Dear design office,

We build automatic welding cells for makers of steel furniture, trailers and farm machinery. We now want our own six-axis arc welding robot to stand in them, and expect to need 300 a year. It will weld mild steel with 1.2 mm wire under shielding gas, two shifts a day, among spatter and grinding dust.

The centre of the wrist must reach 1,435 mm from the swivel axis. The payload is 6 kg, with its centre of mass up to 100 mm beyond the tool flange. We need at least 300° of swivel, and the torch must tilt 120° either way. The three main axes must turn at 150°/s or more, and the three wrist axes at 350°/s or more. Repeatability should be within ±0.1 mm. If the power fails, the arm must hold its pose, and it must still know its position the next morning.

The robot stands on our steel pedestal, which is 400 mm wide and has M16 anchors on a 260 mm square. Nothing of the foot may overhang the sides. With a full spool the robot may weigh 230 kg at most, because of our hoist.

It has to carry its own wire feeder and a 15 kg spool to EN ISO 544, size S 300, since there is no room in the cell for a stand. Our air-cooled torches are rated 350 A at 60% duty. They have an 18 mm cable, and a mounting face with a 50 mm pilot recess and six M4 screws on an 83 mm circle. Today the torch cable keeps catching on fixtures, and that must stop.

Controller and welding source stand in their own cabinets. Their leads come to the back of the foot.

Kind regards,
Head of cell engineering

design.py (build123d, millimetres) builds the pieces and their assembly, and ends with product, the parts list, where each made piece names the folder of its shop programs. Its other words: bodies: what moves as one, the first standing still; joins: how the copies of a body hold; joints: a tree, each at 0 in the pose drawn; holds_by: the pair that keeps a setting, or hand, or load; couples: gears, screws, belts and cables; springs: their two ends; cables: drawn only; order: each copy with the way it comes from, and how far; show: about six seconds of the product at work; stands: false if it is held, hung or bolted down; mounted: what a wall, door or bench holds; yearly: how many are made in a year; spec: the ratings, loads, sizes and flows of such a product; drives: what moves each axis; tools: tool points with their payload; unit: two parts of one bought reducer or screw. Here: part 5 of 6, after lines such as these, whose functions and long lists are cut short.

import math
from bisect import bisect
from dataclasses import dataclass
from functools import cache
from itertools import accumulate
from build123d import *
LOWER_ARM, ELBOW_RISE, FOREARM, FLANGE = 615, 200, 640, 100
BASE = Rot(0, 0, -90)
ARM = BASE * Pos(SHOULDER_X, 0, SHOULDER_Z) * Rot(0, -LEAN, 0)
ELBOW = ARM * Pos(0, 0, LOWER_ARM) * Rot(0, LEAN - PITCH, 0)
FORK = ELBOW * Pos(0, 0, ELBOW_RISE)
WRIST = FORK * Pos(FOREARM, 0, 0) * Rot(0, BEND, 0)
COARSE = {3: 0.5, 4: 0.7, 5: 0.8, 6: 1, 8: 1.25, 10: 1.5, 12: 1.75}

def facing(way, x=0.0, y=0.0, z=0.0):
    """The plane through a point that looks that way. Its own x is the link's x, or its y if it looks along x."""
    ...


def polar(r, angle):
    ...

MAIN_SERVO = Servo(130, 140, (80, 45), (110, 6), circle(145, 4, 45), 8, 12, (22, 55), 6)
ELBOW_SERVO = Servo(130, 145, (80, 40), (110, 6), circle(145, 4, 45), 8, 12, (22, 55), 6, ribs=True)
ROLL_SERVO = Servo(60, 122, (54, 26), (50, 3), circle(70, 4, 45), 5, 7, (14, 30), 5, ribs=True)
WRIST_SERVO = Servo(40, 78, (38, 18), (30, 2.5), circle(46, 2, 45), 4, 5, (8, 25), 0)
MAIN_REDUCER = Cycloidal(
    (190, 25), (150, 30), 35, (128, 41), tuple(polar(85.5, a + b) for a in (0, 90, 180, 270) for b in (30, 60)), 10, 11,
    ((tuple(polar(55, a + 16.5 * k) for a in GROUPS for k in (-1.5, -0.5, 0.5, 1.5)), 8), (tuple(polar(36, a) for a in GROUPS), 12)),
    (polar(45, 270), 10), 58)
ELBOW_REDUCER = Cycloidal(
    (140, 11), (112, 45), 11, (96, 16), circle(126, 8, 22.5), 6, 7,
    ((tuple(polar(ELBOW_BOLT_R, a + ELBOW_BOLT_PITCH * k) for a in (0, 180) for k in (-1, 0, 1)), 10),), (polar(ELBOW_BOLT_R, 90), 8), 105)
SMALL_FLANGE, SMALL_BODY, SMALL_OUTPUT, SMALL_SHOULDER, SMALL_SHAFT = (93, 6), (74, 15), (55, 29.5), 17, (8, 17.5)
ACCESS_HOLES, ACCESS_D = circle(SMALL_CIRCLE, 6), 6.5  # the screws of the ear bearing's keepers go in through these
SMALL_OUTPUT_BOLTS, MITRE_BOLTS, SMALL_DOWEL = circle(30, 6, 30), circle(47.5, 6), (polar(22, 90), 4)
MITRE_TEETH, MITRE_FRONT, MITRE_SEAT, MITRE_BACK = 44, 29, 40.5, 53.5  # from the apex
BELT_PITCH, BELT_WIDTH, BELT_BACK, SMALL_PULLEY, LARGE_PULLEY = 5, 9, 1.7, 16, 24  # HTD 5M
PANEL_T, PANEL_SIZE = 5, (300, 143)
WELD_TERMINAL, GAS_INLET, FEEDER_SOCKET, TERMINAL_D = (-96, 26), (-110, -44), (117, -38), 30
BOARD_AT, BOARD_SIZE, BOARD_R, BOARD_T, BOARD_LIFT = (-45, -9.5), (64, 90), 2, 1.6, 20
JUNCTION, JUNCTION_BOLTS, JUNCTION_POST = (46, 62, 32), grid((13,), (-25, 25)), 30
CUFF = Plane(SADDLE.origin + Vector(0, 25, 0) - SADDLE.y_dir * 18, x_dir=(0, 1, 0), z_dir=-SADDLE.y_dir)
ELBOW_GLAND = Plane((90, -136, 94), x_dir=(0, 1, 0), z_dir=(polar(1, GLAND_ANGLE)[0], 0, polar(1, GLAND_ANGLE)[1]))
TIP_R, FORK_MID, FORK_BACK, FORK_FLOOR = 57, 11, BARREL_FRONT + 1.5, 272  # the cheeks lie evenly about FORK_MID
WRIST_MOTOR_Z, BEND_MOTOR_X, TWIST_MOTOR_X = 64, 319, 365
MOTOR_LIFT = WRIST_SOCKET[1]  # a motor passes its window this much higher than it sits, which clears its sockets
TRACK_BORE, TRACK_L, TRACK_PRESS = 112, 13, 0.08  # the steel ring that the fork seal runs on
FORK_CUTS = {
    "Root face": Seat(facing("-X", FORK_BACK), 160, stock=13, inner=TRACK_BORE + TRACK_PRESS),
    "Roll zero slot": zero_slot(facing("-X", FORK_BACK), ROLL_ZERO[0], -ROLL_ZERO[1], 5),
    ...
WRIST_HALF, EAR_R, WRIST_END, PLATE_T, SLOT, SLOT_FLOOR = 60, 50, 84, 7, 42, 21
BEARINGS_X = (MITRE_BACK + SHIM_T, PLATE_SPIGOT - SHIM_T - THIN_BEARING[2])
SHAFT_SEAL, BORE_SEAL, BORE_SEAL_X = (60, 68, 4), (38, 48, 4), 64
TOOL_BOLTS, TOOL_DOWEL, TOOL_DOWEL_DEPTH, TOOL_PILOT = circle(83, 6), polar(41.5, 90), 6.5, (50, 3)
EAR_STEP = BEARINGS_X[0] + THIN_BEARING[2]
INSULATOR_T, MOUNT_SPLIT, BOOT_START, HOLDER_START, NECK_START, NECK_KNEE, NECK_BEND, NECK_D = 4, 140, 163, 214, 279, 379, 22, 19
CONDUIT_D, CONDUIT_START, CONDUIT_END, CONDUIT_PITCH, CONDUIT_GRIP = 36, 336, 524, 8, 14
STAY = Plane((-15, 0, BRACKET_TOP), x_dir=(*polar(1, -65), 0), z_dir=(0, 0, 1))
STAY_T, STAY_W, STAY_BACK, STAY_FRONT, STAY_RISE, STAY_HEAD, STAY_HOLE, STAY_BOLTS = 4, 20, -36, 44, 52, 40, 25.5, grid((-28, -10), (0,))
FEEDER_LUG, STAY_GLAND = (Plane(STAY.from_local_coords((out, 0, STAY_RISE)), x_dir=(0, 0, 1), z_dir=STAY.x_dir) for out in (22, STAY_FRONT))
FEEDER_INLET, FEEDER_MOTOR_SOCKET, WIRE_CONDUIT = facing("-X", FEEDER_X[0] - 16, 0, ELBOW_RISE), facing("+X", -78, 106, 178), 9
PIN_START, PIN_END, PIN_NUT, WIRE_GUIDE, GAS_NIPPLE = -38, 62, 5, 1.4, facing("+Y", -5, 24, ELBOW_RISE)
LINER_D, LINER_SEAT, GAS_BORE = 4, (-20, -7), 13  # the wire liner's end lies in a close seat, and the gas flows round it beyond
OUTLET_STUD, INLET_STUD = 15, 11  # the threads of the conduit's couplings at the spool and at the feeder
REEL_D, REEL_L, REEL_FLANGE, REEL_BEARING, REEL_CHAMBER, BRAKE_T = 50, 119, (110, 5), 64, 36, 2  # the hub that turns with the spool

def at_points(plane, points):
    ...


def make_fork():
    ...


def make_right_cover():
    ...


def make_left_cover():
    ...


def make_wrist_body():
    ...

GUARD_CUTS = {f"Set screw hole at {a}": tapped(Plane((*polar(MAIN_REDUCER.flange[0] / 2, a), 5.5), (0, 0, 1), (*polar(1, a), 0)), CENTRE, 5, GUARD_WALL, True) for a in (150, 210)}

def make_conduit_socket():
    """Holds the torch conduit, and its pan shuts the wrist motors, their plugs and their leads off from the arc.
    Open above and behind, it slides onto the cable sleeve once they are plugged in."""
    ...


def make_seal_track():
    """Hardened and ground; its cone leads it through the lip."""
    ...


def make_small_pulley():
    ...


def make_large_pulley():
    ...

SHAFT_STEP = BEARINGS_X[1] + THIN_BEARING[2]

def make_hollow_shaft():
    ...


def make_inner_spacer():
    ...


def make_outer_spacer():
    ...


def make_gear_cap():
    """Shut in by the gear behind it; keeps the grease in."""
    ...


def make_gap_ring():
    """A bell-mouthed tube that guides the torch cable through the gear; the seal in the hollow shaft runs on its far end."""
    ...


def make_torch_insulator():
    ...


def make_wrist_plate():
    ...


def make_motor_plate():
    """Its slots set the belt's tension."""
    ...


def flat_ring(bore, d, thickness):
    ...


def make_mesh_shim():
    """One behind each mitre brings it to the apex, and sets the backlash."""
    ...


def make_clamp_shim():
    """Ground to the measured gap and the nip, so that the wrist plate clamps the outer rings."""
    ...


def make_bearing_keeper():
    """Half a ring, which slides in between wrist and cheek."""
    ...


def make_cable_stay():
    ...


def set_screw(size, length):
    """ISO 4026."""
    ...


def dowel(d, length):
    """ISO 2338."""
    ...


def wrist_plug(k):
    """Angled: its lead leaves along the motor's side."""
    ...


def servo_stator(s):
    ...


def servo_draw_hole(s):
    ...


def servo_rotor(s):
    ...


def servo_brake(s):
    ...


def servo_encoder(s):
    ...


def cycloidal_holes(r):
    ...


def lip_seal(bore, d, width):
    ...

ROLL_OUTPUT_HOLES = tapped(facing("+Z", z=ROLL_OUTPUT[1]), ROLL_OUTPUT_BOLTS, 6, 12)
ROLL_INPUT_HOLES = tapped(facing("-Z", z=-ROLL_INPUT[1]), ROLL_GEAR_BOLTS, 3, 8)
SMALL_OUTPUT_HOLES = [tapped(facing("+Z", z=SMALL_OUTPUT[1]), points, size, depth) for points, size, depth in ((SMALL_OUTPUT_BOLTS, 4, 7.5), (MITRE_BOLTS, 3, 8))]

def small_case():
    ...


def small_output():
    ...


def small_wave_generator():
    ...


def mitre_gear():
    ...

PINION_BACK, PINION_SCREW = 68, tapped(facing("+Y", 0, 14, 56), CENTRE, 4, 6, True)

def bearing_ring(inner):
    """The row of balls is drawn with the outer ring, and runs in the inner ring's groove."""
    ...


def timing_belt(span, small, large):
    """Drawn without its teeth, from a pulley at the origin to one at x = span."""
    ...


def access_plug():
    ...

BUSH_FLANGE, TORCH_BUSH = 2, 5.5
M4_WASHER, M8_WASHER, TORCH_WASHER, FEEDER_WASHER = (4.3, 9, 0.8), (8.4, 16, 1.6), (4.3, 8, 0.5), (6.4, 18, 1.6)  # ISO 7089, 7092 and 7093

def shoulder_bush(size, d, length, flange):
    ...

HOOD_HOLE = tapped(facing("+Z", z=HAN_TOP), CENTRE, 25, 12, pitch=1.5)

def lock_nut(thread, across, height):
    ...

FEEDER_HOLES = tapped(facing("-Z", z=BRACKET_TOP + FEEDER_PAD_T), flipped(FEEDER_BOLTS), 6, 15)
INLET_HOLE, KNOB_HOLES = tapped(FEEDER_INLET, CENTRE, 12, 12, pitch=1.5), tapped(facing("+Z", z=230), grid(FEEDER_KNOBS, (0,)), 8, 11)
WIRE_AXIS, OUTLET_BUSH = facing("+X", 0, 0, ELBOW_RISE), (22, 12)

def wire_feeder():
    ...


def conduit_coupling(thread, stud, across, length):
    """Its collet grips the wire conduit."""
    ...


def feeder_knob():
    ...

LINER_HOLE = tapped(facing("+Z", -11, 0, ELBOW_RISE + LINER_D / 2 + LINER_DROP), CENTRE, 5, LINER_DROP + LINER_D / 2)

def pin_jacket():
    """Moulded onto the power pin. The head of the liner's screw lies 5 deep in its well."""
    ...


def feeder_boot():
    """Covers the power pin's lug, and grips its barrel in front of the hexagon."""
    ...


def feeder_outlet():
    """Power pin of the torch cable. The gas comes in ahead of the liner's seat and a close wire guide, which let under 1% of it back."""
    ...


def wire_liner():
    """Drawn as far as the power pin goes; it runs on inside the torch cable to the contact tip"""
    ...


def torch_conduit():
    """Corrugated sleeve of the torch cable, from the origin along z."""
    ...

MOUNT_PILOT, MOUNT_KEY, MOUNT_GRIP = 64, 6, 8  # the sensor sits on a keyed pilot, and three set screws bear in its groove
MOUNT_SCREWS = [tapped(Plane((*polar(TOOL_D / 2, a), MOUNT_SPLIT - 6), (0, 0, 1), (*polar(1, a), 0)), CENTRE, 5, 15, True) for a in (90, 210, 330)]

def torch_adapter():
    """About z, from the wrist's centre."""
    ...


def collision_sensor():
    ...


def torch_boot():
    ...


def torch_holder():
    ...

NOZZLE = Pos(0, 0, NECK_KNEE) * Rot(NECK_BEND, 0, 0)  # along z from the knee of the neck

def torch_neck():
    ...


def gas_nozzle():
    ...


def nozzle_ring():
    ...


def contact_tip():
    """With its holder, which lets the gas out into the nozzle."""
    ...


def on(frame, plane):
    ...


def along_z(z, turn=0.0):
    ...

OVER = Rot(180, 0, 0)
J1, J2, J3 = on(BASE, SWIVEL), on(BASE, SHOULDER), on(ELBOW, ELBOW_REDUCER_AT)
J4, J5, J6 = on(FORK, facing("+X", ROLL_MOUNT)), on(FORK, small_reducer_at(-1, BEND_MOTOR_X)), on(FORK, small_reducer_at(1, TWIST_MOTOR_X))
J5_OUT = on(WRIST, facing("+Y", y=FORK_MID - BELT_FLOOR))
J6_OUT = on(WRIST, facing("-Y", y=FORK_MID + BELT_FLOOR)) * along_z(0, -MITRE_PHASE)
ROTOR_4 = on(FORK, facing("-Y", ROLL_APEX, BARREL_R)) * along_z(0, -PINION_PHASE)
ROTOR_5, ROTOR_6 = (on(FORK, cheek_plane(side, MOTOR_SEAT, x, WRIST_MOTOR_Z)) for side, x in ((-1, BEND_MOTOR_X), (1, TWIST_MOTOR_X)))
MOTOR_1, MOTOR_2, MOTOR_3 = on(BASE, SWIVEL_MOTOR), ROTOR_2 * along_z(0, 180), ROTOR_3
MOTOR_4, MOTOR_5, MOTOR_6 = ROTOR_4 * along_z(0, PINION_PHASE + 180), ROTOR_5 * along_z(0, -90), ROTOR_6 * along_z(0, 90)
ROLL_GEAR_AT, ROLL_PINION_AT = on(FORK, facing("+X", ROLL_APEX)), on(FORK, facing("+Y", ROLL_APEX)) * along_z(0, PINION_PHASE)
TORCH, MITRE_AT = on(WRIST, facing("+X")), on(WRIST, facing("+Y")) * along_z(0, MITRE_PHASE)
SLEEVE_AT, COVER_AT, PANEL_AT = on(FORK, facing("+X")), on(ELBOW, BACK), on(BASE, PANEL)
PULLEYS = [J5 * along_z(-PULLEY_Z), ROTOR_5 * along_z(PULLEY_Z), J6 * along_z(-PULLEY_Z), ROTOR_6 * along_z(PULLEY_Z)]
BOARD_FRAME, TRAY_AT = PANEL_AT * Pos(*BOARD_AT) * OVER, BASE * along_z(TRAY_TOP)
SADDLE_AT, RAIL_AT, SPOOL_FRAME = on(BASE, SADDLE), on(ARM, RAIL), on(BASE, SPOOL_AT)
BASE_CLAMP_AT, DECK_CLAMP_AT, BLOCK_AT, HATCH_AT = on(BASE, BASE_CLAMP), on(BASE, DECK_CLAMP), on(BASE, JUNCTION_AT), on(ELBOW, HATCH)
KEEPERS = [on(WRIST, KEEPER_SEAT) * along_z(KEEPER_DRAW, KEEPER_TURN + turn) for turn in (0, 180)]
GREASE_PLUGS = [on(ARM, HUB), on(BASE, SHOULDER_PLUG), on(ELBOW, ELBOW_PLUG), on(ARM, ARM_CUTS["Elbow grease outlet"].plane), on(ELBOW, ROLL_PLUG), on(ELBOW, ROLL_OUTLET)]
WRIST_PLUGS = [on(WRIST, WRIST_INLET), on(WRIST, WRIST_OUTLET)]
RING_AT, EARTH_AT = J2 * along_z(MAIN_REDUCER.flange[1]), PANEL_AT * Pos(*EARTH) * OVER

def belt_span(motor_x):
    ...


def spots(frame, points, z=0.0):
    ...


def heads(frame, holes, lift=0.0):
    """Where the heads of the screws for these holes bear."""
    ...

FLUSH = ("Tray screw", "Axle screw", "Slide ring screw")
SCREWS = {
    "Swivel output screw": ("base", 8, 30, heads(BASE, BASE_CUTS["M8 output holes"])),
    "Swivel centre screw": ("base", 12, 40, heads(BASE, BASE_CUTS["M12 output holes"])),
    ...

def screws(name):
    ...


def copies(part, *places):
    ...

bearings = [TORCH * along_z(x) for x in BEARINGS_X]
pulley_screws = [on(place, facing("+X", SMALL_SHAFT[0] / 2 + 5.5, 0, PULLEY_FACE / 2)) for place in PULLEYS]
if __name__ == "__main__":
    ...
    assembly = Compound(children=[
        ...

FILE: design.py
        on(ELBOW, FEEDER_INLET) * conduit_coupling(12, INLET_STUD, 15, 16),  # Inlet coupling-1
        ELBOW * wire_feeder(),  # Wire feeder-1
        *copies(feeder_knob(), *heads(ELBOW, KNOB_HOLES)),  # Feeder knob
        ELBOW * feeder_outlet(),  # Feeder outlet-1
        ELBOW * pin_jacket(),  # Pin jacket-1
        on(ELBOW, FEEDER_LUG) * feeder_boot(),  # Feeder boot-1
        on(ELBOW, WIRE_AXIS) * along_z(PIN_START) * lock_nut(16, 24, PIN_NUT),  # Outlet nut-1

        on(ELBOW, WIRE_AXIS) * along_z(LINER_SEAT[0]) * wire_liner(),  # Wire liner-1
        on(ELBOW, STAY) * make_cable_stay(),  # Cable stay-1
        on(ELBOW, STAY_GLAND) * along_z(-STAY_T - 5) * lock_nut(25, 30, 5),  # Gland nut-1
        FORK * make_fork(),  # Fork-1
        FORK * make_right_cover(),  # Right cover-1
        FORK * make_left_cover(),  # Left cover-1
        SLEEVE_AT * along_z(FORK_BACK - TRACK_L) * make_seal_track(),  # Seal track-1
        FORK * make_conduit_socket(),  # Conduit socket-1
        SLEEVE_AT * along_z(CONDUIT_START) * torch_conduit(),  # Torch conduit-1
        *copies(servo_stator(WRIST_SERVO), MOTOR_5, MOTOR_6),  # Wrist motor stator
        *copies(servo_rotor(WRIST_SERVO), ROTOR_5, ROTOR_6),  # Wrist motor rotor
        *copies(servo_brake(WRIST_SERVO), MOTOR_5, MOTOR_6),  # Wrist motor brake
        *copies(servo_encoder(WRIST_SERVO), MOTOR_5, MOTOR_6),  # Wrist motor encoder
        *copies(wrist_plug(0), MOTOR_5, MOTOR_6),  # Wrist power plug
        *copies(wrist_plug(1), MOTOR_5, MOTOR_6),  # Wrist encoder plug
        *copies(make_motor_plate(), ROTOR_5, ROTOR_6),  # Motor plate
        PULLEYS[0] * make_large_pulley(),  # Large pulley-1
        *copies(make_small_pulley(), *PULLEYS[1:]),  # Small pulley
        *copies(set_screw(4, 6), *pulley_screws),  # Pulley screw
        PULLEYS[0] * along_z(0.5) * timing_belt(belt_span(BEND_MOTOR_X), SMALL_PULLEY, LARGE_PULLEY),  # Bend belt-1
        PULLEYS[2] * along_z(0.5) * timing_belt(belt_span(TWIST_MOTOR_X), SMALL_PULLEY, SMALL_PULLEY),  # Twist belt-1
        *copies(small_case(), J5, J6),  # Wrist circular spline
        *copies(small_output(), J5_OUT, J6_OUT),  # Wrist flexspline
        *copies(small_wave_generator(), J5, J6),  # Wrist wave generator
        WRIST * make_wrist_body(),  # Wrist body-1
        J5_OUT * Pos(*SMALL_DOWEL[0], SMALL_OUTPUT[1] - 5) * dowel(SMALL_DOWEL[1], 12),  # Bend dowel-1
        *copies(set_screw(6, 8), *WRIST_PLUGS),  # Filler plug
        on(WRIST, facing("+Y", y=SLOT / 2)) * make_gear_cap(),  # Gear cap-1
        TORCH * along_z(SLOT_FLOOR) * make_gap_ring(),  # Gap ring-1
        *copies(mitre_gear(), TORCH, MITRE_AT),  # Mitre gear
        *copies(make_mesh_shim(), TORCH * along_z(MITRE_BACK), MITRE_AT * along_z(MITRE_BACK)),  # Mesh shim
        *copies(bearing_ring(inner=True), *bearings),  # Bearing inner ring
        *copies(bearing_ring(inner=False), *bearings),  # Bearing outer ring
        MITRE_AT * along_z(BEARINGS_X[0]) * bearing_ring(inner=True),  # Ear bearing inner ring-1
        MITRE_AT * along_z(BEARINGS_X[0]) * bearing_ring(inner=False),  # Ear bearing outer ring-1
        *copies(make_bearing_keeper(), *KEEPERS),  # Bearing keeper
        *copies(access_plug(), *heads(FORK, FORK_CUTS["Access holes"], SMALL_FLANGE[1])),  # Access plug
        TORCH * along_z(SHAFT_STEP) * make_clamp_shim(),  # Clamp shim-1
        TORCH * along_z(BORE_SEAL_X + BORE_SEAL[2]) * OVER * lip_seal(*BORE_SEAL),  # Bore seal-1
        TORCH * along_z(EAR_STEP) * make_inner_spacer(),  # Inner spacer-1
        TORCH * along_z(EAR_STEP) * make_outer_spacer(),  # Outer spacer-1
        WRIST * make_wrist_plate(),  # Wrist plate-1
        TORCH * along_z(WRIST_END + 5) * OVER * lip_seal(*SHAFT_SEAL),  # Shaft seal-1
        TORCH * make_hollow_shaft(),  # Hollow shaft-1
        TORCH * Pos(*TOOL_DOWEL, FLANGE - TOOL_DOWEL_DEPTH) * dowel(4, 16),  # Tool dowel-1
        TORCH * along_z(FLANGE) * make_torch_insulator(),  # Torch insulator-1
        TORCH * torch_adapter(),  # Torch adapter-1
        *copies(shoulder_bush(4, TORCH_BUSH, MOUNT_GRIP - 0.2, 9.4), *spots(TORCH, TOOL_BOLTS, FLANGE + INSULATOR_T + MOUNT_GRIP)),  # Torch bush
        *copies(flat_ring(*TORCH_WASHER), *spots(TORCH, TOOL_BOLTS, FLANGE + INSULATOR_T + MOUNT_GRIP + BUSH_FLANGE)),  # Torch washer
        *copies(set_screw(5, 16), *(on(TORCH, hole.plane) for hole in MOUNT_SCREWS)),  # Sensor screw
        TORCH * collision_sensor(),  # Collision sensor-1
        TORCH * torch_boot(),  # Torch boot-1
        TORCH * torch_holder(),  # Torch holder-1
        TORCH * torch_neck(),  # Torch neck-1
        TORCH * NOZZLE * nozzle_ring(),  # Nozzle ring-1
        TORCH * NOZZLE * gas_nozzle(),  # Gas nozzle-1
        TORCH * NOZZLE * contact_tip(),  # Contact tip-1
        *screws("Swivel output screw"),  # Swivel output screw
        *screws("Swivel centre screw"),  # Swivel centre screw
        *screws("Panel screw"),  # Panel screw
        *screws("Socket screw"),  # Socket screw
        *screws("Earth screw"),  # Earth screw
        *screws("Board screw"),  # Board screw
        *screws("Deck screw"),  # Deck screw
        *screws("Swivel case screw"),  # Swivel case screw
        *screws("Swivel motor screw"),  # Swivel motor screw
        *screws("Swivel draw screw"),  # Swivel draw screw
        *screws("Shoulder case screw"),  # Shoulder case screw
        *screws("Shoulder motor screw"),  # Shoulder motor screw
        *screws("Shoulder draw screw"),  # Shoulder draw screw
        *screws("Tray screw"),  # Tray screw
        *screws("Junction screw"),  # Junction screw
        *screws("Saddle screw"),  # Saddle screw
        *screws("Saddle clamp screw"),  # Saddle clamp screw
        *screws("Carrier screw"),  # Carrier screw
        *screws("Axle screw"),  # Axle screw
        *screws("Shell screw"),  # Shell screw
        *screws("Shoulder output screw"),  # Shoulder output screw
        *screws("Shoulder centre screw"),  # Shoulder centre screw
        *screws("Stop screw"),  # Stop screw
        *screws("Elbow output screw"),  # Elbow output screw
        *screws("Wide clamp screw"),  # Wide clamp screw
        *screws("Rail screw"),  # Rail screw
        *screws("Rail clamp screw"),  # Rail clamp screw
        *screws("Elbow case screw"),  # Elbow case screw
        *screws("Elbow motor screw"),  # Elbow motor screw
        *screws("Elbow draw screw"),  # Elbow draw screw
        *screws("Roll case screw"),  # Roll case screw
        *screws("Roll motor screw"),  # Roll motor screw
        *screws("Roll gear screw"),  # Roll gear screw
        *screws("Elbow cover screw"),  # Elbow cover screw
        *screws("Bracket screw"),  # Bracket screw
        *screws("Feeder screw"),  # Feeder screw
        *screws("Fork screw"),  # Fork screw
        *screws("Bend case screw"),  # Bend case screw
        *screws("Twist case screw"),  # Twist case screw
        *screws("Bend motor screw"),  # Bend motor screw
        *screws("Twist motor screw"),  # Twist motor screw
        *screws("Bend plate screw"),  # Bend plate screw
        *screws("Twist plate screw"),  # Twist plate screw
        *screws("Right cover screw"),  # Right cover screw
        *screws("Left cover screw"),  # Left cover screw
        *screws("Bend output screw"),  # Bend output screw
        *screws("Wrist plate screw"),  # Wrist plate screw
        *screws("Pinion screw"),  # Pinion screw
        *screws("Shaft gear screw"),  # Shaft gear screw
        *screws("Torch screw"),  # Torch screw
        *screws("Swivel stop screw"),  # Swivel stop screw
        *screws("Slide ring screw"),  # Slide ring screw
        *screws("Base clamp screw"),  # Base clamp screw
        *screws("Deck clamp screw"),  # Deck clamp screw
        *screws("Liner screw"),  # Liner screw
        *screws("Hatch screw"),  # Hatch screw
        *screws("Blanking screw"),  # Blanking screw
        *screws("Clamp bracket screw"),  # Clamp bracket screw
        *screws("Battery cover screw"),  # Battery cover screw
        *screws("Stay screw"),  # Stay screw
        *screws("Pan screw"),  # Pan screw
        *screws("Keeper screw"),  # Keeper screw
    ])


# ================================================================ the product
def spot(frame, x=0.0, y=0.0, z=0.0):
    return [round(v, 3) for v in (frame * Pos(x, y, z)).position]


def way(frame, x=0.0, y=0.0, z=1.0):
    return [round(v, 6) for v in ((frame * Pos(x, y, z)).position - frame.position).normalized()]


def each(name, *numbers):
    return [f"{name}-{k}" for k in numbers or range(1, len(SCREWS[name][3]) + 1)]


def threads(*features):
    return [{"male": False, "d": f.d, "pitch": f.pitch, "from": list(p.origin), "to": list(p.offset(-f.depth).origin)} for f in features for p in at_points(f.plane, f.points)]


def thread(male, d, pitch, start, end):
    return {"male": male, "d": d, "pitch": pitch, "from": [0, 0, start], "to": [0, 0, end]}


def made(name, material, finish):
    return {name: {"folder": name.lower().replace(" ", "_"), "material": material, "finish": finish}}


def unit(bought, parts):
    """parts: name: (finish, material, grams, threads...)."""
    return {name: {"bought": bought, "finish": finish, "material": material, "grams": grams, **({"threads": list(cut)} if cut else {})} for name, (finish, material, grams, *cut) in parts.items()}


def servo_unit(name, bought, servo, finish, grams, more=()):
    draw = threads(servo_draw_hole(servo)) if servo.frame > 100 else []
    seal = "" if servo is WRIST_SERVO else "shaft oil seal, "  # the shafts of J1 to J4 stand in grease
    return unit(f"AC servo motor {bought} at most, 220 V, with {seal}thermal protector, 24 V spring brake, 17-bit multi-turn absolute encoder and keyed plugs",
                {f"{name} motor stator": (finish, "aluminium", grams[0]), f"{name} motor rotor": ("steel", "steel", grams[1], *draw),
                 f"{name} motor brake": ("blackened steel", "steel", grams[2]), f"{name} motor encoder": (finish, "aluminium", grams[3]), **dict(more)})


def spacer_unit(name, size, length, finish, material, grams):
    return unit(f"hexagon spacer M{size} x {length}, male and female",
                {name: (finish, material, grams, thread(True, size, COARSE[size], 0, -PANEL_T), thread(False, size, COARSE[size], length, length - 2 * size - 1))})


WHITE, BLACK, DARK, GREY, RUBBER, BRIGHT = "#f4f4f2 paint", "#1c1c1e paint", "#414245 paint", "#6e7073 paint", "black rubber", "stainless steel"
IRON, ALLOY, BAR, SHEET = "ductile iron", "aluminium A356", "aluminium 6061-T6", "mild steel S235"
STAINLESS, SPRING_STEEL, ACETAL, LAMINATE = "stainless steel 304", "spring steel", "acetal (POM)", "phenolic laminate"
PAINTED_OVER = [f"{name} screw" for name in ("Right cover", "Left cover", "Elbow cover", "Shoulder output", "Shoulder centre", "Elbow output", "Tray", "Hatch", "Blanking", "Fork", "Keeper")]
# A gear cutter makes the bevel gears with their hubs to this drawing
PIECES = {
    **made("Base", IRON, WHITE), **made("Turntable", IRON, WHITE), **made("Lower arm", IRON, WHITE),
    **made("Elbow housing", ALLOY, WHITE), **made("Fork", ALLOY, WHITE), **made("Wrist body", ALLOY, WHITE),
    **made("Right cover", ALLOY, WHITE), **made("Left cover", ALLOY, WHITE), **made("Elbow cover", BAR, WHITE),
    **made("Swivel gear housing", BAR, "aluminium"), **made("Cable sleeve", BAR, "aluminium"), **made("Wrist plate", BAR, "brass"),
    **made("Small pulley", BAR, "aluminium"), **made("Large pulley", BAR, "aluminium"), **made("Spool axle", BAR, "aluminium"), **made("Spool collar", BAR, "aluminium"),
    **made("Hollow shaft", "alloy steel 42CrMo4", "blackened steel"), **made("Inner spacer", "steel C45", "steel"), **made("Outer spacer", "steel C45", "steel"),
    **made("Shoulder ring", BAR, BLACK), **made("Gear cap", ACETAL, "white plastic"), **made("Gap ring", BAR, "aluminium"),
    **made("Seal track", "steel C45", "steel"), **made("Conduit socket", "PA12", "black plastic"), **made("Slide ring", ACETAL, "white plastic"),
    **made("Brake spring", SPRING_STEEL, "steel"), **made("Hatch cover", SHEET, WHITE), **made("Clamp shim", SPRING_STEEL, "steel"), **made("Roll shim", SPRING_STEEL, "steel"),
    **made("Torch insulator", LAMINATE, "#2e2e30 plastic"), **made("Feeder pad", LAMINATE, "#2e2e30 plastic"),
    **made("Connector plate", SHEET, "brass"), **made("Tray cover", SHEET, WHITE), **made("Saddle", SHEET, BLACK), **made("Cable rail", SHEET, BLACK),
    **made("Feeder bracket", SHEET, BLACK), **made("Spool carrier", SHEET, BLACK), **made("Motor plate", SHEET, "zinc steel"),
    **made("Narrow clamp", STAINLESS, BRIGHT), **made("Wide clamp", STAINLESS, BRIGHT), **made("Mesh shim", SPRING_STEEL, "steel"),
    **made("Bearing keeper", SHEET, WHITE), **made("Battery cover", SHEET, "brass"), **made("Clamp bracket", SHEET, "zinc steel"), **made("Cable stay", SHEET, BLACK),
    **made("Near spool shell", "ABS", "#3c3e41 plastic"), **made("Far spool shell", "ABS", "#3c3e41 plastic"), **made("Battery board", "FR4", "green plastic"),
    **servo_unit("Main", "130 frame 2.6 kW 8.3 N m 12 A, rated at 3000 rpm, 4500 rpm", MAIN_SERVO, DARK, (5700, 2000, 1200, 400)),
    **servo_unit("Elbow", "130 frame 1.0 kW 4 N m 3000 rpm", ELBOW_SERVO, GREY, (4070, 1500, 1100, 400), {"Elbow motor plug": ("black plastic", "PA6", 30)}),
    **servo_unit("Roll", "60 frame 400 W 1.27 N m 6000 rpm", ROLL_SERVO, GREY, (900, 400, 350, 100)),
    **servo_unit("Wrist", "40 frame 150 W 0.48 N m 6000 rpm", WRIST_SERVO, BLACK, (420, 110, 80, 50)),
    **unit("cycloidal reducer size 80, 121:1, 784 N m, with main bearings, seals and input gear", {
        "Main reducer case": ("#4a4b4e paint", "steel", 3800), "Main reducer output": ("steel", "steel", 5500, *threads(*cycloidal_holes(MAIN_REDUCER))), "Main input gear": ("steel", "steel", 400)}),
    **unit("cycloidal reducer size 25, 81:1, 245 N m, with main bearings, seals and input gear", {
        "Elbow reducer case": (BLACK, "steel", 1400), "Elbow reducer output": ("steel", "steel", 2500, *threads(*cycloidal_holes(ELBOW_REDUCER))), "Elbow input gear": ("steel", "steel", 500)}),
    **unit("hollow strain wave reducer size 32, 50:1, 76 N m, with crossed-roller bearing", {
        "Roll circular spline": ("steel", "steel", 1500), "Roll flexspline": ("steel", "steel", 1000, *threads(ROLL_OUTPUT_HOLES)), "Roll wave generator": ("steel", "steel", 600, *threads(ROLL_INPUT_HOLES))}),
    **unit("strain wave reducer size 17, 50:1, 21 N m, with crossed-roller bearing and input shaft", {
        "Wrist circular spline": ("steel", "steel", 420), "Wrist flexspline": ("steel", "steel", 300, *threads(*SMALL_OUTPUT_HOLES)), "Wrist wave generator": ("steel", "steel", 80)}),
    **unit("mitre gear module 1.5, 44 teeth, case-hardened, lapped as a matched pair to 0.02 backlash", {"Mitre gear": ("steel", "steel", 275)}),
    **unit("bevel gear module 1.5, 48 teeth, case-hardened and lapped", {"Roll bevel gear": ("steel", "steel", 255)}),
    **unit("bevel pinion module 1.5, 30 teeth, case-hardened and lapped, keyed bore 14", {"Roll pinion": ("steel", "steel", 190, *threads(PINION_SCREW))}),
    **unit("shim ring DIN 988 8 x 14 x 0.5, or 0.1 to 0.9 as measured", {"Pinion shim": ("steel", "steel", 0.4)}),
    **unit("angular contact ball bearing 71811 55 x 72 x 9, flush ground", {"Bearing inner ring": ("steel", "steel", 35), "Bearing outer ring": ("steel", "steel", 48)}),
    **unit("four-point contact ball bearing 55 x 72 x 9, sealed, preloaded", {"Ear bearing inner ring": ("steel", "steel", 35), "Ear bearing outer ring": ("steel", "steel", 48)}),
    **unit("timing belt HTD 755-5M-9", {"Bend belt": (RUBBER, "rubber CR", 26)}),
    **unit("timing belt HTD 645-5M-9", {"Twist belt": (RUBBER, "rubber CR", 22)}),
    **unit("O-ring 146 x 2.5 NBR", {"Main O-ring": (RUBBER, "rubber NBR", 3)}),
    **unit("O-ring 108 x 2.5 NBR", {"Elbow O-ring": (RUBBER, "rubber NBR", 2)}),
    **unit("O-ring 40 x 2.5 NBR", {"Output O-ring": (RUBBER, "rubber NBR", 0.8)}),
    **unit("O-ring 40 x 2 NBR", {"Sleeve O-ring": (RUBBER, "rubber NBR", 0.5)}),
    **unit("push-in hole plug 6.5, TPE", {"Access plug": (RUBBER, "TPE", 0.2)}),
    **unit("lip seal 120 x 140 x 7.5 NBR", {"Fork seal": (RUBBER, "rubber NBR", 30)}),
    **unit("lip seal 42 x 55 x 7 NBR", {"Sleeve seal": (RUBBER, "rubber NBR", 12)}),
    **unit("lip seal 60 x 68 x 4 NBR", {"Shaft seal": (RUBBER, "rubber NBR", 6)}),
    **unit("lip seal 38 x 48 x 4 NBR", {"Bore seal": (RUBBER, "rubber NBR", 4)}),
    **unit("axial lip seal 290, NBR", {"Dust seal": (RUBBER, "rubber NBR", 22)}),
    **unit("ring buffer 26 x 14 for M12, polyurethane 95 Shore A on a steel core", {"Stop buffer": (RUBBER, "TPU", 20)}),
    **unit("self-adhesive slide tape, polyamide 1 x 120", {"Drum liner": ("white plastic", "PA6", 90)}),
    **unit("split cable clamp with rubber inserts for 5 to 16", {"Trunk clamp": ("black plastic", "PA6-GF30", 45)}),
    **unit("latching wire-to-wire plug and receptacle, 6 poles at 4.2 pitch (Mini-Fit Jr. size), 600 V 9 A, coded for each lead, on a push-in clip", {"Lead plug": ("black plastic", "PA6", 7)}),
    **unit("angled latching plug for a 40 frame servo's power and brake, 6 poles at 4 pitch, 250 V AC 3 A", {"Wrist power plug": ("black plastic", "PA6", 4)}),
    **unit("angled latching plug for a 40 frame servo's encoder, 7 poles, 30 V 1 A", {"Wrist encoder plug": ("black plastic", "PA6", 3)}),
    **unit("serrated lock washer DIN 6798 A5.3, 1 thick when flat", {"Earth lock washer": ("zinc steel", "steel", 0.3)}),
    **unit("crimp ring lug M5 for the earth wire", {"Earth lug": ("zinc steel", "copper", 2)}),
    **unit("insulating shoulder bush M6 x 8.5, glass-epoxy", {"Feeder bush": ("black plastic", "FR4", 1.2)}),
    **unit("insulating shoulder bush M4 x 5.5, glass-epoxy", {"Torch bush": ("black plastic", "FR4", 0.35)}),
    **unit("large washer 6.4 x 18 x 1.6, 300 HV", {"Feeder washer": ("blackened steel", "steel", 2.8)}),
    **unit("small washer 4.3 x 8 x 0.5, 300 HV", {"Torch washer": ("blackened steel", "steel", 0.14)}),
    **unit("insulating dowel 4 x 16, zirconia, ground to m6", {"Tool dowel": ("white plastic", "ceramic", 1.2)}),
    **unit("blanking plug M16 x 1.5, polyamide", {"Blanking plug": ("white plastic", "PA6", 4, thread(True, 16, 1.5, 0, -10))}),
    **unit("heavy-duty connector Han-Modular 10 B with hood, 400 V: 6 poles of 40 A, 8 of 16 A, 8 of 10 A and earth",
           {"Socket housing": ("#8b8d90 paint", "aluminium", 220), "Socket hood": ("#8b8d90 paint", "aluminium", 240, *threads(HOOD_HOLE))}),
    **unit("heavy-duty connector Han 42 DD in a 10 B housing with hood and coding pins, 42 poles of 10 A",
           {"Signal housing": ("#8b8d90 paint", "aluminium", 190), "Signal hood": ("#8b8d90 paint", "aluminium", 210, *threads(HOOD_HOLE))}),
    **unit("cable gland M25 x 1.5, nickel-plated brass", {"Hood gland": ("chrome", "brass", 90, thread(True, 25, 1.5, 0, -10))}),
    **unit("round connector M20 x 1.5, 6 poles, 60 V 10 A", {"Feeder socket": ("#8b8d90 paint", "aluminium", 30, thread(True, 20, 1.5, 0, -13)), "Feeder plug": ("#8b8d90 paint", "aluminium", 55)}),
    **unit("lock nut M20 x 1.5", {"Socket nut": ("brass", "brass", 8, thread(False, 20, 1.5, 0, 5))}),
    **unit("bulkhead grease fitting M12 x 1 with screw plug", {"Drain outlet": ("blackened steel", "steel", 25, thread(True, 12, 1, 0, -12))}),
    **unit("swivel elbow M10 for 8 hose", {"Drain elbow": ("brass", "brass", 35, thread(True, 10, 1.5, 0, -9))}),
    **unit("grease nipple 45 degrees on a 90 long extension M6", {"Stand pipe": ("blackened steel", "steel", 34, thread(True, 6, 1, 0, -8))}),
    **unit("insulated welding feed-through 350 A, M30 x 1.5, rear mounting", {"Welding terminal": ("zinc steel", "brass", 130, thread(True, TERMINAL_D, 1.5, 8, -PANEL_T))}),
    **unit("lock nut M30 x 1.5", {"Terminal nut": ("black plastic", "PA6", 4, thread(False, TERMINAL_D, 1.5, 0, 7))}),
    **unit("insulating rubber boot 28 x 16, 80 long, for an M10 cable lug", {"Terminal boot": (RUBBER, "rubber CR", 22)}),
    **unit("insulating rubber boot 19 x 17, 19 long, for the power pin's cable lug", {"Feeder boot": (RUBBER, "rubber CR", 4)}),
    **unit("lock nut M25 x 1.5", {"Gland nut": ("black plastic", "PA6", 2, thread(False, 25, 1.5, 0, 5))}),
    **unit("glass-filled polyamide lock nut M16 x 1.5", {"Outlet nut": ("black plastic", "PA6-GF30", 2, thread(False, 16, 1.5, 0, PIN_NUT))}),
    **unit("steel wire liner 4 x 1.6 for 1.2 mm wire", {"Wire liner": ("steel", "steel", 7)}),
    **unit("bulkhead gas fitting M12 x 1", {"Gas inlet": ("brass", "brass", 25, thread(True, 12, 1, 0, -12))}),
    **unit("lock nut M12 x 1", {"Inlet nut": ("brass", "brass", 6, thread(False, 12, 1, 0, 5))}),
    **spacer_unit("Board spacer", 3, BOARD_LIFT, "brass", "brass", 4), **spacer_unit("Junction post", 5, JUNCTION_POST, "zinc steel", "steel", 19),
    **unit("harness junction block with five keyed sockets, 500 V 40 A", {"Junction block": ("black plastic", "PA6", 180)}),
    **unit("conduit gland M32 x 1.5, polyamide", {"Harness cuff": ("black plastic", "PA6", 25, thread(True, 32, 1.5, 0, -10))}),
    **unit("conduit gland M32 x 1.5, nickel-plated brass", {"Elbow gland": ("chrome", "brass", 120, thread(True, 32, 1.5, 0, -10))}),
    **unit("cable gland M25 x 1.5, polyamide", {"Welding gland": ("black plastic", "PA6", 18, thread(True, 25, 1.5, 0, -10))}),
    **unit("push-in grommet 16 x 12", {"Service grommet": (RUBBER, "rubber EPDM", 3)}),
    **unit("push-in tube end bush 36 x 33, polyamide", {"Sleeve bush": ("black plastic", "PA6", 3)}),
    **unit("insulating wire conduit coupling M16 x 1.5, long thread", {"Spool coupling": ("black plastic", "PA6-GF30", 8, thread(True, 16, 1.5, 0, -OUTLET_STUD))}),
    **unit("insulating wire conduit coupling M12 x 1.5", {"Inlet coupling": ("black plastic", "PA6-GF30", 4, thread(True, 12, 1.5, 0, -INLET_STUD))}),
    **unit("lock nut M16 x 1.5", {"Coupling nut": ("black plastic", "PA6", 1.5, thread(False, 16, 1.5, 0, 5))}),
    **unit("grommet 30 x 19", {"Torch grommet": (RUBBER, "rubber EPDM", 6)}),
    **unit("slit push-in grommet 40 x 26", {"Port grommet": (RUBBER, "rubber EPDM", 22)}),
    **unit("slit push-in grommet 25 x 20", {"Lead grommet": (RUBBER, "rubber EPDM", 6)}),
    **unit("spool S 300 with 15 kg of 1.2 mm welding wire", {"Wire spool": ("copper", "steel", 15700)}),
    **unit("insulating spool hub 50 for EN ISO 544 S 300, with driving pin", {"Spool hub": ("black plastic", "PA6-GF30", 230, thread(True, REEL_D, 2, REEL_L, REEL_L - 15))}),
    **unit("ring nut M50 x 2 for the spool hub", {"Spool nut": ("black plastic", "PA6-GF30", 40, thread(False, REEL_D, 2, 0, 10))}),
    **unit("friction washer 31 x 66 x 2", {"Brake disc": ("#4a3b30 plastic", LAMINATE, 7)}),
    **unit("washer 21 x 34 x 2", {"Brake washer": ("zinc steel", "steel", 9)}),
    **unit("four-roll robot wire feeder 24 V 80 W with its gear motor and an insulated wire path", {
        "Wire feeder": ("#7d7f82 paint", "aluminium", 4600, *threads(FEEDER_HOLES, KNOB_HOLES, INLET_HOLE)), "Outlet bush": ("black plastic", "PA6-GF30", 6, thread(False, 16, 1.5, PIN_START, PIN_START - 13))}),
    **unit("torch power pin 350 A, M16 x 1.5, with cable lug, gas nipple and moulded insulating jacket", {
        "Pin jacket": ("black plastic", "PA6-GF30", 35),
        "Feeder outlet": ("brass", "brass", 400, {"male": True, "d": 16, "pitch": 1.5, "from": [PIN_START + PIN_NUT + 3, 0, ELBOW_RISE], "to": [PIN_START - 12, 0, ELBOW_RISE]}, *threads(LINER_HOLE))}),
    **unit("pressure knob M8", {"Feeder knob": ("black plastic", "PA6", 40, thread(True, 8, 1.25, 0, -10))}),
    **unit("hand knob 42 with M8 x 30 stud", {"Spool knob": ("black plastic", "PA6", 40, thread(True, 8, 1.25, 0, -30))}),
    **unit("corrugated conduit 36, polyurethane", {"Torch conduit": (RUBBER, "TPU", 90)}),
    **unit("torch adapter flange for hollow wrists", {"Torch adapter": ("#9a9c9f paint", "aluminium", 430, *threads(*MOUNT_SCREWS))}),
    **unit("air-cooled robot MIG torch 350 A, 22 degree neck, with collision sensor", {
        "Collision sensor": ("#9a9c9f paint", "aluminium", 700), "Torch boot": (RUBBER, "rubber CR", 50),
        "Torch holder": ("#9a9c9f paint", "aluminium", 220), "Torch neck": ("chrome", "copper", 300), "Nozzle ring": ("brass", "brass", 5),
        "Gas nozzle": ("#9aa0a8 paint", "copper", 110), "Contact tip": ("copper", "copper", 40)}),
    "Main dowel": {"bought": "ISO2338 10x20"}, "Elbow dowel": {"bought": "ISO2338 8x20"}, "Roll dowel": {"bought": "ISO2338 5x14"}, "Bend dowel": {"bought": "ISO2338 4x12"},
    "Sleeve pin": {"bought": "ISO2338 3x8"}, "Shell washer": {"bought": "ISO7089 M4"}, "Collar screw": {"bought": "ISO4026 M6x6"}, "Sensor screw": {"bought": "ISO4026 M5x16"},
    "Grease plug": {"bought": "ISO4026 M10x10", "finish": WHITE}, "Pulley screw": {"bought": "ISO4026 M4x6"}, "Roll pinion screw": {"bought": "ISO4026 M4x6"},
    "Filler plug": {"bought": "ISO4026 M6x8", "finish": WHITE}, "Ring screw": {"bought": "ISO4026 M5x20"}, "Bracket washer": {"bought": "ISO7089 M8", "finish": "blackened steel"},
    **{name: {"bought": f"{'ISO10642' if name in FLUSH else 'ISO4762'} M{size}x{length}", "finish": WHITE if name in PAINTED_OVER else "zinc steel" if name == "Wrist plate screw" else "blackened steel"}
       for name, (_, size, length, _) in SCREWS.items()},
}


def ones(*names):
    return [name if name[-1].isdigit() else f"{name}-1" for name in names]


def motor(name, k=1):
    return [f"{name} motor {part}-{k}" for part in ("stator", "brake", "encoder")]


TORCH_PARTS = ones("Collision sensor", "Torch boot", "Torch holder", "Torch neck", "Nozzle ring", "Gas nozzle", "Contact tip")
TORCH_BUSHES, TORCH_WASHERS = (each(name, *range(1, len(TOOL_BOLTS) + 1)) for name in ("Torch bush", "Torch washer"))
MOTOR_PLUGS, ACCESS_PLUGS = each("Wrist power plug", 1, 2) + each("Wrist encoder plug", 1, 2), each("Access plug", *range(1, len(ACCESS_HOLES) + 1))
BODIES = {
    "base": ones("Base", "Main reducer output", "Main dowel"),
    "turntable": ones("Turntable", "Swivel gear housing", "Shoulder ring", "Tray cover", "Junction block", "Harness cuff", "Welding gland", "Saddle", "Narrow clamp", "Grease plug-2",
                      "Stand pipe", "Port grommet", "Trunk clamp-2", "Spool carrier", "Far spool shell", "Near spool shell", "Spool coupling", "Coupling nut", "Spool axle",
                      "Brake disc", "Brake washer", "Brake spring", "Spool collar", "Collar screw", "Spool knob")
    + motor("Main", 1) + motor("Main", 2) + each("Main reducer case", 1, 2) + each("Main O-ring", 1, 2) + each("Ring screw", 1, 2) + each("Blanking plug", 1, 2)
    + each("Junction post", 1, 2) + each("Shell washer", 1, 2, 3, 4),
    "swivel rotor": ones("Main motor rotor", "Main input gear"),
    "shoulder rotor": ones("Main motor rotor-2", "Main input gear-2"),
    "spool": ones("Wire spool", "Spool hub", "Spool nut"),
    "lower arm": ones("Lower arm", "Main reducer output-2", "Main dowel-2", "Elbow reducer output", "Elbow dowel", "Cable rail") + each("Wide clamp", 1, 2) + each("Narrow clamp", 2, 3, 4)
    + each("Stop buffer", 2, 3) + each("Grease plug", 1, 4) + each("Output O-ring", 2, 3),
    "elbow": ones("Elbow housing", "Elbow reducer case", "Elbow O-ring", "Roll circular spline", "Sleeve seal", "Fork seal", "Elbow cover", "Torch grommet", "Lead grommet", "Elbow gland",
                  "Hatch cover", "Service grommet", "Elbow motor plug", "Feeder bracket", "Feeder pad", "Wire feeder", "Outlet bush", "Inlet coupling", "Feeder outlet",
                  "Outlet nut", "Pin jacket", "Feeder boot", "Wire liner", "Cable stay", "Welding gland-2", "Gland nut")
    + motor("Elbow") + motor("Roll") + each("Feeder knob", 1, 2) + each("Grease plug", 3, 5, 6) + each("Feeder bush", 1, 2, 3, 4) + each("Feeder washer", 1, 2, 3, 4) + each("Lead plug", 1, 2, 3, 4)
    + each("Bracket washer", 1, 2, 3, 4),
    "elbow rotor": ones("Elbow motor rotor", "Elbow input gear"),
    "roll rotor": ones("Roll motor rotor", "Roll pinion", "Pinion shim", "Roll pinion screw"),
    "roll input": ones("Roll wave generator", "Roll shim", "Roll bevel gear"),
    "fork": ones("Fork", "Roll flexspline", "Roll dowel", "Seal track", "Cable sleeve", "Sleeve pin", "Sleeve O-ring", "Conduit socket", "Right cover", "Left cover", "Torch conduit", "Bend belt", "Twist belt")
    + motor("Wrist", 1) + motor("Wrist", 2) + each("Motor plate", 1, 2) + each("Wrist circular spline", 1, 2) + each("Sleeve bush", 1, 2) + MOTOR_PLUGS + ACCESS_PLUGS,
    "bend rotor": ones("Wrist motor rotor", "Small pulley", "Pulley screw-2"),
    "bend input": ones("Wrist wave generator", "Large pulley", "Pulley screw"),
    "twist rotor": ones("Wrist motor rotor-2", "Small pulley-3", "Pulley screw-4"),
    "twist input": ones("Wrist wave generator-2", "Small pulley-2", "Pulley screw-3"),
    "wrist": ones("Wrist body", "Wrist flexspline", "Bend dowel", "Gear cap", "Gap ring", "Outer spacer", "Clamp shim", "Wrist plate", "Shaft seal", "Ear bearing outer ring")
    + each("Bearing outer ring", 1, 2) + each("Bearing keeper", 1, 2) + each("Filler plug", 1, 2),
    "twist pinion": ones("Wrist flexspline-2", "Mitre gear-2", "Mesh shim-2", "Ear bearing inner ring"),
    "flange": ones("Hollow shaft", "Bore seal", "Mitre gear", "Mesh shim", "Inner spacer", "Tool dowel", "Torch insulator", "Torch adapter") + each("Bearing inner ring", 1, 2)
    + each("Sensor screw", 1, 2, 3) + TORCH_BUSHES + TORCH_WASHERS + TORCH_PARTS,
}


def hinge(name, parent, child, frame, axis=(0, 0, 1), limits=None, drawn=0.0):
    return {"name": name, "type": "hinge", "on": parent, "moves": child, "at": spot(frame), "axis": way(frame, *axis), **({"range": [v - drawn for v in limits]} if limits else {})}


def put(names, frame=BASE, travel=60, axis=(0, 0, 1)):
    return {"put": ones(names) if isinstance(names, str) and names[0] != "@" else [names] if isinstance(names, str) else names, "from": way(frame, *axis), "travel": travel}


def steer(names, frame, *moves):
    """moves: (length, axis), from its place outward."""
    return {"put": names, "path": [[length * v for v in way(frame, *axis)] for length, axis in moves]}


def drive_in(name):
    _, _, length, places = SCREWS[name]
    return put(each(name), places[0], length + 15)


def group(name, first, *steps):
    return {"group": name, "steps": [{"put": ones(first) if isinstance(first, str) else first}, *steps]}


UP, DOWN, LEFT, RIGHT, AHEAD, ASTERN = (0, 0, 1), (0, 0, -1), (0, 1, 0), (0, -1, 0), (1, 0, 0), (-1, 0, 0)


def one_by_one(name, places, travel=25):
    """Copies that each go in along their own axis."""
    return [put([f"{name}-{k}"], place, travel) for k, place in enumerate(places, 1)]


def cycloidal_steps(name, k, joint, frame, servo_frame, *more):
    """The reducer goes in from one side. The input gear is screwed to the motor at the bench, and finds its mesh from the other side with the brake released."""
    return [group(f"{joint} reducer", [f"{name} reducer case-{k}", f"{name} reducer output-{k}"], put([f"{name} O-ring-{k}"], frame, 60, DOWN)),
            put(f"@{joint} reducer", frame, 130), drive_in(f"{joint} case screw"),
            group(f"{joint} motor", [*motor(name, k), f"{name} motor rotor-{k}", *more], put([f"{name} input gear-{k}"], frame), put(each(f"{joint} draw screw"), frame, 90)),
            put(f"@{joint} motor", servo_frame, 460 if joint == "Swivel" else 180, DOWN), drive_in(f"{joint} motor screw")]


def pulley_steps(pulley, screw, place, axis):
    return [put([pulley], place, 25, axis), put([f"Pulley screw-{screw}"], place, 25, AHEAD)]


def wrist_motor_steps(joint, k, rotor, side, pulley, screw):
    """The motor goes in without its leads."""
    return [group(f"{joint} motor", [*motor("Wrist", k), f"Wrist motor rotor-{k}"], put([f"Motor plate-{k}"], rotor, 35), drive_in(f"{joint} motor screw"), *pulley_steps(pulley, screw, rotor, UP)),
            steer([f"@{joint} motor"], FORK, (20, side), (MOTOR_LIFT, UP), (110, side)), drive_in(f"{joint} plate screw")]


def wrist_reducer(k):
    return [f"Wrist {part}-{k}" for part in ("circular spline", "flexspline", "wave generator")]


def bearing(k):
    return [f"Bearing inner ring-{k}", f"Bearing outer ring-{k}"]

# Motor flanges, covers, the conduit socket's pan and grease plugs go on with liquid gasket; reducer outputs go on dry, over their O-rings. Cables are drawn in as their covers and clamps go on.
ORDER = [
    {"put": ["Base-1"]}, put("Main dowel"), put("Output O-ring"), put("Slide ring", BASE, 170), put(each("Slide ring screw"), BASE, 170), put("Drum liner", BASE, 150), put("Dust seal"), put("Stop buffer"), drive_in("Swivel stop screw"),
    steer(ones("Clamp bracket"), BASE, (10, UP), (150, ASTERN)), drive_in("Clamp bracket screw"), put("Drain outlet", BASE, 40, LEFT),
    group("turntable", "Turntable", put("Swivel gear housing", BASE, 60, DOWN), drive_in("Deck screw"), put("Stand pipe", BASE, 220), *cycloidal_steps("Main", 1, "Swivel", J1, MOTOR_1)),
    put("@turntable", BASE, 120), drive_in("Swivel output screw"), drive_in("Swivel centre screw"), put("Drain elbow", BASE, 100, DOWN),
    *cycloidal_steps("Main", 2, "Shoulder", J2, MOTOR_2), put("Shoulder ring", J2),
    *one_by_one("Ring screw", [on(RING_AT, hole.plane) for hole in GUARD_CUTS.values()]), put(ones("Port grommet", "Blanking plug", "Blanking plug-2")),
    put("Harness cuff", on(BASE, CUFF), 30), put("Welding gland", J2),
    group("lower arm", "Lower arm", put("Main dowel-2", ARM, 40, LEFT), put("Elbow dowel", ARM, 40, LEFT), put(each("Output O-ring", 2, 3), ARM, 20, LEFT),
          put(each("Stop buffer", 2, 3), ARM, 40, LEFT), drive_in("Stop screw")),
    put("@lower arm", J2), drive_in("Shoulder output screw"), drive_in("Shoulder centre screw"),
    group("elbow", "Elbow housing", *cycloidal_steps("Elbow", 1, "Elbow", J3, MOTOR_3, "Elbow motor plug-1"), put("Sleeve seal", ELBOW, 60, ASTERN),
          group("roll gear", "Roll bevel gear", put("Roll shim", J4, 20)),
          group("roll reducer", ones("Roll circular spline", "Roll flexspline", "Roll wave generator"), put("@roll gear", J4, 30, DOWN), drive_in("Roll gear screw")),
          put("@roll reducer", J4, 110), drive_in("Roll case screw"), put("Fork seal", J4, 30),
          group("roll pinion", "Roll pinion", put("Pinion shim", ROLL_PINION_AT, 30)),
          group("roll motor", [*motor("Roll"), "Roll motor rotor-1"], put("@roll pinion", ROTOR_4, 40), put("Roll pinion screw", ROLL_PINION_AT, 20, LEFT)),
          put("@roll motor", ROTOR_4, 70, DOWN), drive_in("Roll motor screw"), drive_in("Blanking screw"),
          put("Elbow gland", on(ELBOW, ELBOW_GLAND), 30), put("Lead grommet", ELBOW, 30, LEFT)),
    put("@elbow", ELBOW, 80, LEFT), drive_in("Elbow output screw"), put("Sleeve pin", J4, 20),
    group("sleeve", "Cable sleeve", put("Sleeve O-ring", J4, 150, DOWN), put("Sleeve bush-2", J4, 20)), put("@sleeve", J4, 180), put("Sleeve bush", COVER_AT),
    group("fork", "Fork", put("Seal track", J4, 30, DOWN), put("Roll dowel", J4, 30, DOWN)), put("@fork", J4, 80), drive_in("Fork screw"),
    group("wrist", "Wrist body", put("Gap ring", TORCH, 80), put("Bend dowel", WRIST, 40, RIGHT),
          group("hollow shaft", "Hollow shaft", put("Tool dowel", TORCH, 30), put("Bore seal", TORCH), group("wrist plate", "Wrist plate", put("Shaft seal", TORCH, 20, DOWN)),
                put("@wrist plate", TORCH, 60, DOWN), put("Clamp shim", TORCH, 50, DOWN),
                put(bearing(2), TORCH, 50, DOWN), put(ones("Inner spacer", "Outer spacer"), TORCH, 40, DOWN), put(bearing(1), TORCH, 30, DOWN),
                put("Mesh shim", TORCH, 20, DOWN), put("Mitre gear", TORCH, 20, DOWN), drive_in("Shaft gear screw")),
          put("@hollow shaft", TORCH, 80), drive_in("Wrist plate screw"), *one_by_one("Filler plug", WRIST_PLUGS)),
    put("@wrist", TORCH, 130), put(wrist_reducer(1), J5, 60, DOWN), drive_in("Bend case screw"), put(each("Bend output screw"), WRIST, 130, LEFT), put("Gear cap", WRIST, 90, LEFT),
    group("twist reducer", wrist_reducer(2), put(ones("Ear bearing inner ring", "Ear bearing outer ring"), J6, 30), put("Mesh shim-2", J6, 20), put("Mitre gear-2", J6, 20), drive_in("Pinion screw"), *pulley_steps("Small pulley-2", 3, J6, DOWN)),
    put("@twist reducer", J6, 80, DOWN), drive_in("Twist case screw"),
    put("Bearing keeper", KEEPERS[1], 70, AHEAD) | {"turn": {"at": spot(WRIST), "axis": way(WRIST, *LEFT), "angle": 180}}, put("Bearing keeper-2", KEEPERS[1], 70, AHEAD),
    put(each("Keeper screw"), WRIST, 50, LEFT), put(ACCESS_PLUGS, WRIST, 20, LEFT), *pulley_steps("Large pulley-1", 1, J5, DOWN),
    *wrist_motor_steps("Bend", 1, ROTOR_5, RIGHT, "Small pulley-1", 2), *wrist_motor_steps("Twist", 2, ROTOR_6, LEFT, "Small pulley-3", 4),
    put(MOTOR_PLUGS, FORK, 12, DOWN), steer(ones("Conduit socket"), FORK, (18, AHEAD), (10, DOWN), (110, AHEAD)), drive_in("Pan screw"), put("Torch conduit", J4, 30),
    {"put": ones("Bend belt", "Twist belt"), "in_place": "wound"},  # endless: slipped over the pulleys with the motor slid back, then tensioned
    put("Right cover", ROTOR_5, 30), drive_in("Right cover screw"), put("Left cover", ROTOR_6, 30), drive_in("Left cover screw"), *one_by_one("Grease plug", GREASE_PLUGS),
    put(each("Wide clamp", 1, 2), RAIL_AT), drive_in("Wide clamp screw"), put("Cable rail", RAIL_AT), drive_in("Rail screw"), put("Saddle", SADDLE_AT), drive_in("Saddle screw"),
    put(each("Narrow clamp", 1, 2, 3, 4), RAIL_AT), drive_in("Rail clamp screw"), drive_in("Saddle clamp screw"),
    put("Trunk clamp-2", BASE, 100), put(each("Deck clamp screw"), BASE, 110), put(each("Junction post", 1, 2), BASE, 100), put("Junction block"), put(each("Junction screw"), BASE, 110), put("Tray cover", BASE, 50), drive_in("Tray screw"),
    put("Trunk clamp", BASE_CLAMP_AT, 140), drive_in("Base clamp screw"),
    group("panel", "Connector plate", put(ones("Socket housing", "Socket hood"), PANEL_AT, 30), put(ones("Signal housing", "Signal hood"), PANEL_AT, 30), drive_in("Socket screw"),
          put(each("Hood gland", 1, 2), PANEL_AT, 30), put(ones("Feeder socket", "Feeder plug"), PANEL_AT, 40), put("Gas inlet", PANEL_AT, 40),
          put(ones("Socket nut", "Inlet nut"), PANEL_AT, 30, DOWN),
          *(put(name, EARTH_AT, 20) for name in ("Earth lock washer-1", "Earth lug-1", "Earth lock washer-2")), drive_in("Earth screw"),
          put(each("Board spacer", 1, 2, 3, 4), BOARD_FRAME, 20), put("Battery board", BOARD_FRAME, 20), drive_in("Board screw")),
    put("Welding terminal", PANEL_AT, 40), put("@panel", PANEL_AT, 60), drive_in("Panel screw"), put("Terminal nut", PANEL_AT, 50), put("Terminal boot", PANEL_AT, 60), put("Battery cover", PANEL_AT, 20), drive_in("Battery cover screw"),
    *(steer([f"Lead plug-{k}"], ELBOW, (10, LEFT), (22, inward), (60, LEFT)) for k, inward in ((1, DOWN), (4, UP))),
    put(each("Lead plug", 2, 3), HATCH_AT, 70), put("Hatch cover", HATCH_AT, 20), drive_in("Hatch screw"),
    group("elbow cover", "Elbow cover", put(ones("Torch grommet", "Service grommet"), COVER_AT, 20)), put("@elbow cover", COVER_AT, 30), drive_in("Elbow cover screw"),
    put("Feeder bracket", COVER_AT, 40), put(each("Bracket washer", 1, 2, 3, 4), COVER_AT, 20), drive_in("Bracket screw"), put("Feeder pad", ELBOW, 20),
    put("Cable stay", ELBOW, 20), drive_in("Stay screw"), put("Welding gland-2", on(ELBOW, STAY_GLAND), 20), put("Gland nut", on(ELBOW, STAY_GLAND), 15, DOWN),
    group("feeder", ones("Wire feeder", "Outlet bush"), group("power pin", ones("Feeder outlet", "Pin jacket"), put("Outlet nut", J4, 25, DOWN), put("Feeder boot", on(ELBOW, FEEDER_LUG), 25)), put("@power pin", J4, 20),
          put("Wire liner", J4, 90), drive_in("Liner screw"), put("Inlet coupling", COVER_AT, 20), put(each("Feeder knob", 1, 2), ELBOW, 20)),
    put("@feeder", COVER_AT, 60), put(each("Feeder bush", 1, 2, 3, 4), ELBOW, 20, DOWN), put(each("Feeder washer", 1, 2, 3, 4), ELBOW, 20, DOWN), drive_in("Feeder screw"),
    put("Torch insulator", TORCH, 30), put("Torch adapter", TORCH, 30), put(TORCH_BUSHES, TORCH, 40), put(TORCH_WASHERS, TORCH, 40), drive_in("Torch screw"), put(TORCH_PARTS, TORCH, 30),
    *one_by_one("Sensor screw", [on(TORCH, hole.plane) for hole in MOUNT_SCREWS]),
    group("spool carrier", "Spool carrier", put("Spool axle", SPOOL_FRAME), drive_in("Axle screw"), put("Spool coupling", BASE, 20), put("Coupling nut", BASE, 15, DOWN)),
    put("@spool carrier", SPOOL_FRAME), drive_in("Carrier screw"), put("Near spool shell", SPOOL_FRAME, 150), put(each("Shell washer", 1, 2, 3, 4), SPOOL_FRAME, 80), drive_in("Shell screw"),
    *(put(name, SPOOL_FRAME, 140) for name in ("Brake disc", "Spool hub", "Brake washer", "Brake spring", "Spool collar")), put("Collar screw", BASE, 25, AHEAD),
    put("Wire spool", SPOOL_FRAME, 130), put("Spool nut", SPOOL_FRAME, 20), put("Far spool shell", SPOOL_FRAME, 80), put("Spool knob", SPOOL_FRAME, 40),
]


def cable(d, *runs, finish=RUBBER):
    """runs: (body, frame, points...). Each point heads from the one before it to the one after; a point of six numbers names its own heading."""
    stops = [(body, frame, p) for body, frame, *points in runs for p in points]
    places = [Vector(spot(frame, *p[:3])) for _, frame, p in stops]
    through = []
    for k, (body, frame, p) in enumerate(stops):
        sides = [(b - a).normalized() for a, b in zip(places[max(k - 1, 0):k + 1], places[max(k - 1, 0) + 1:k + 2])]
        through.append([body, list(places[k]), way(frame, *p[3:]) if p[3:] else [round(v, 4) for v in sum(sides, Vector()).normalized()]])
    return {"d": d, "finish": finish, "through": through}


def at(plane, u=0.0, v=0.0, w=0.0, sense=1):
    """A point of a plane, heading out of it (1) or into it (-1)."""
    return (*plane.from_local_coords((u, v, w)), *(plane.z_dir * sense))


def route(d, start, end, *corners):
    """From one point and heading to another, straight by way of the corners, with bends of a little over three diameters."""
    r, first, last = 3.1 * d, d, d
    p, a, q, b = Vector(start[:3]), Vector(start[3:]), Vector(end[:3]), Vector(end[3:])
    for _ in range(20):  # each end runs straight just as far as its bend needs
        points = [p, p + a * first, *map(Vector, corners), q - b * last, q]
        ways = [(n - m).normalized() for m, n in zip(points, points[1:])]
        halves = [math.radians(m.get_angle(n)) / 2 for m, n in zip(ways, ways[1:])]
        first, last = (1 + r * math.tan(halves[k]) for k in (0, -1))
    stops = [start]
    for corner, m, n, half in zip(points[1:], ways, ways[1:], halves):
        begin, inward, steps = corner - m * r * math.tan(half), (n - m * n.dot(m)) / max(math.sin(2 * half), 0.001), 1 + int(half / 0.35)
        for c, s in (polar(1, math.degrees(2 * half) * k / steps) for k in range(steps + 1)):
            stops.append((*(begin + (m * s + inward * (1 - c)) * r), *(m * c + inward * s)))
    return [start, *(n for m, n in zip(stops, stops[1:]) if min(math.dist(m[:3], n[:3]), math.dist(n[:3], end[:3])) > 0.9), end]


LOOP_BEND = 52  # the angle of the rolling bends with J1 at 0
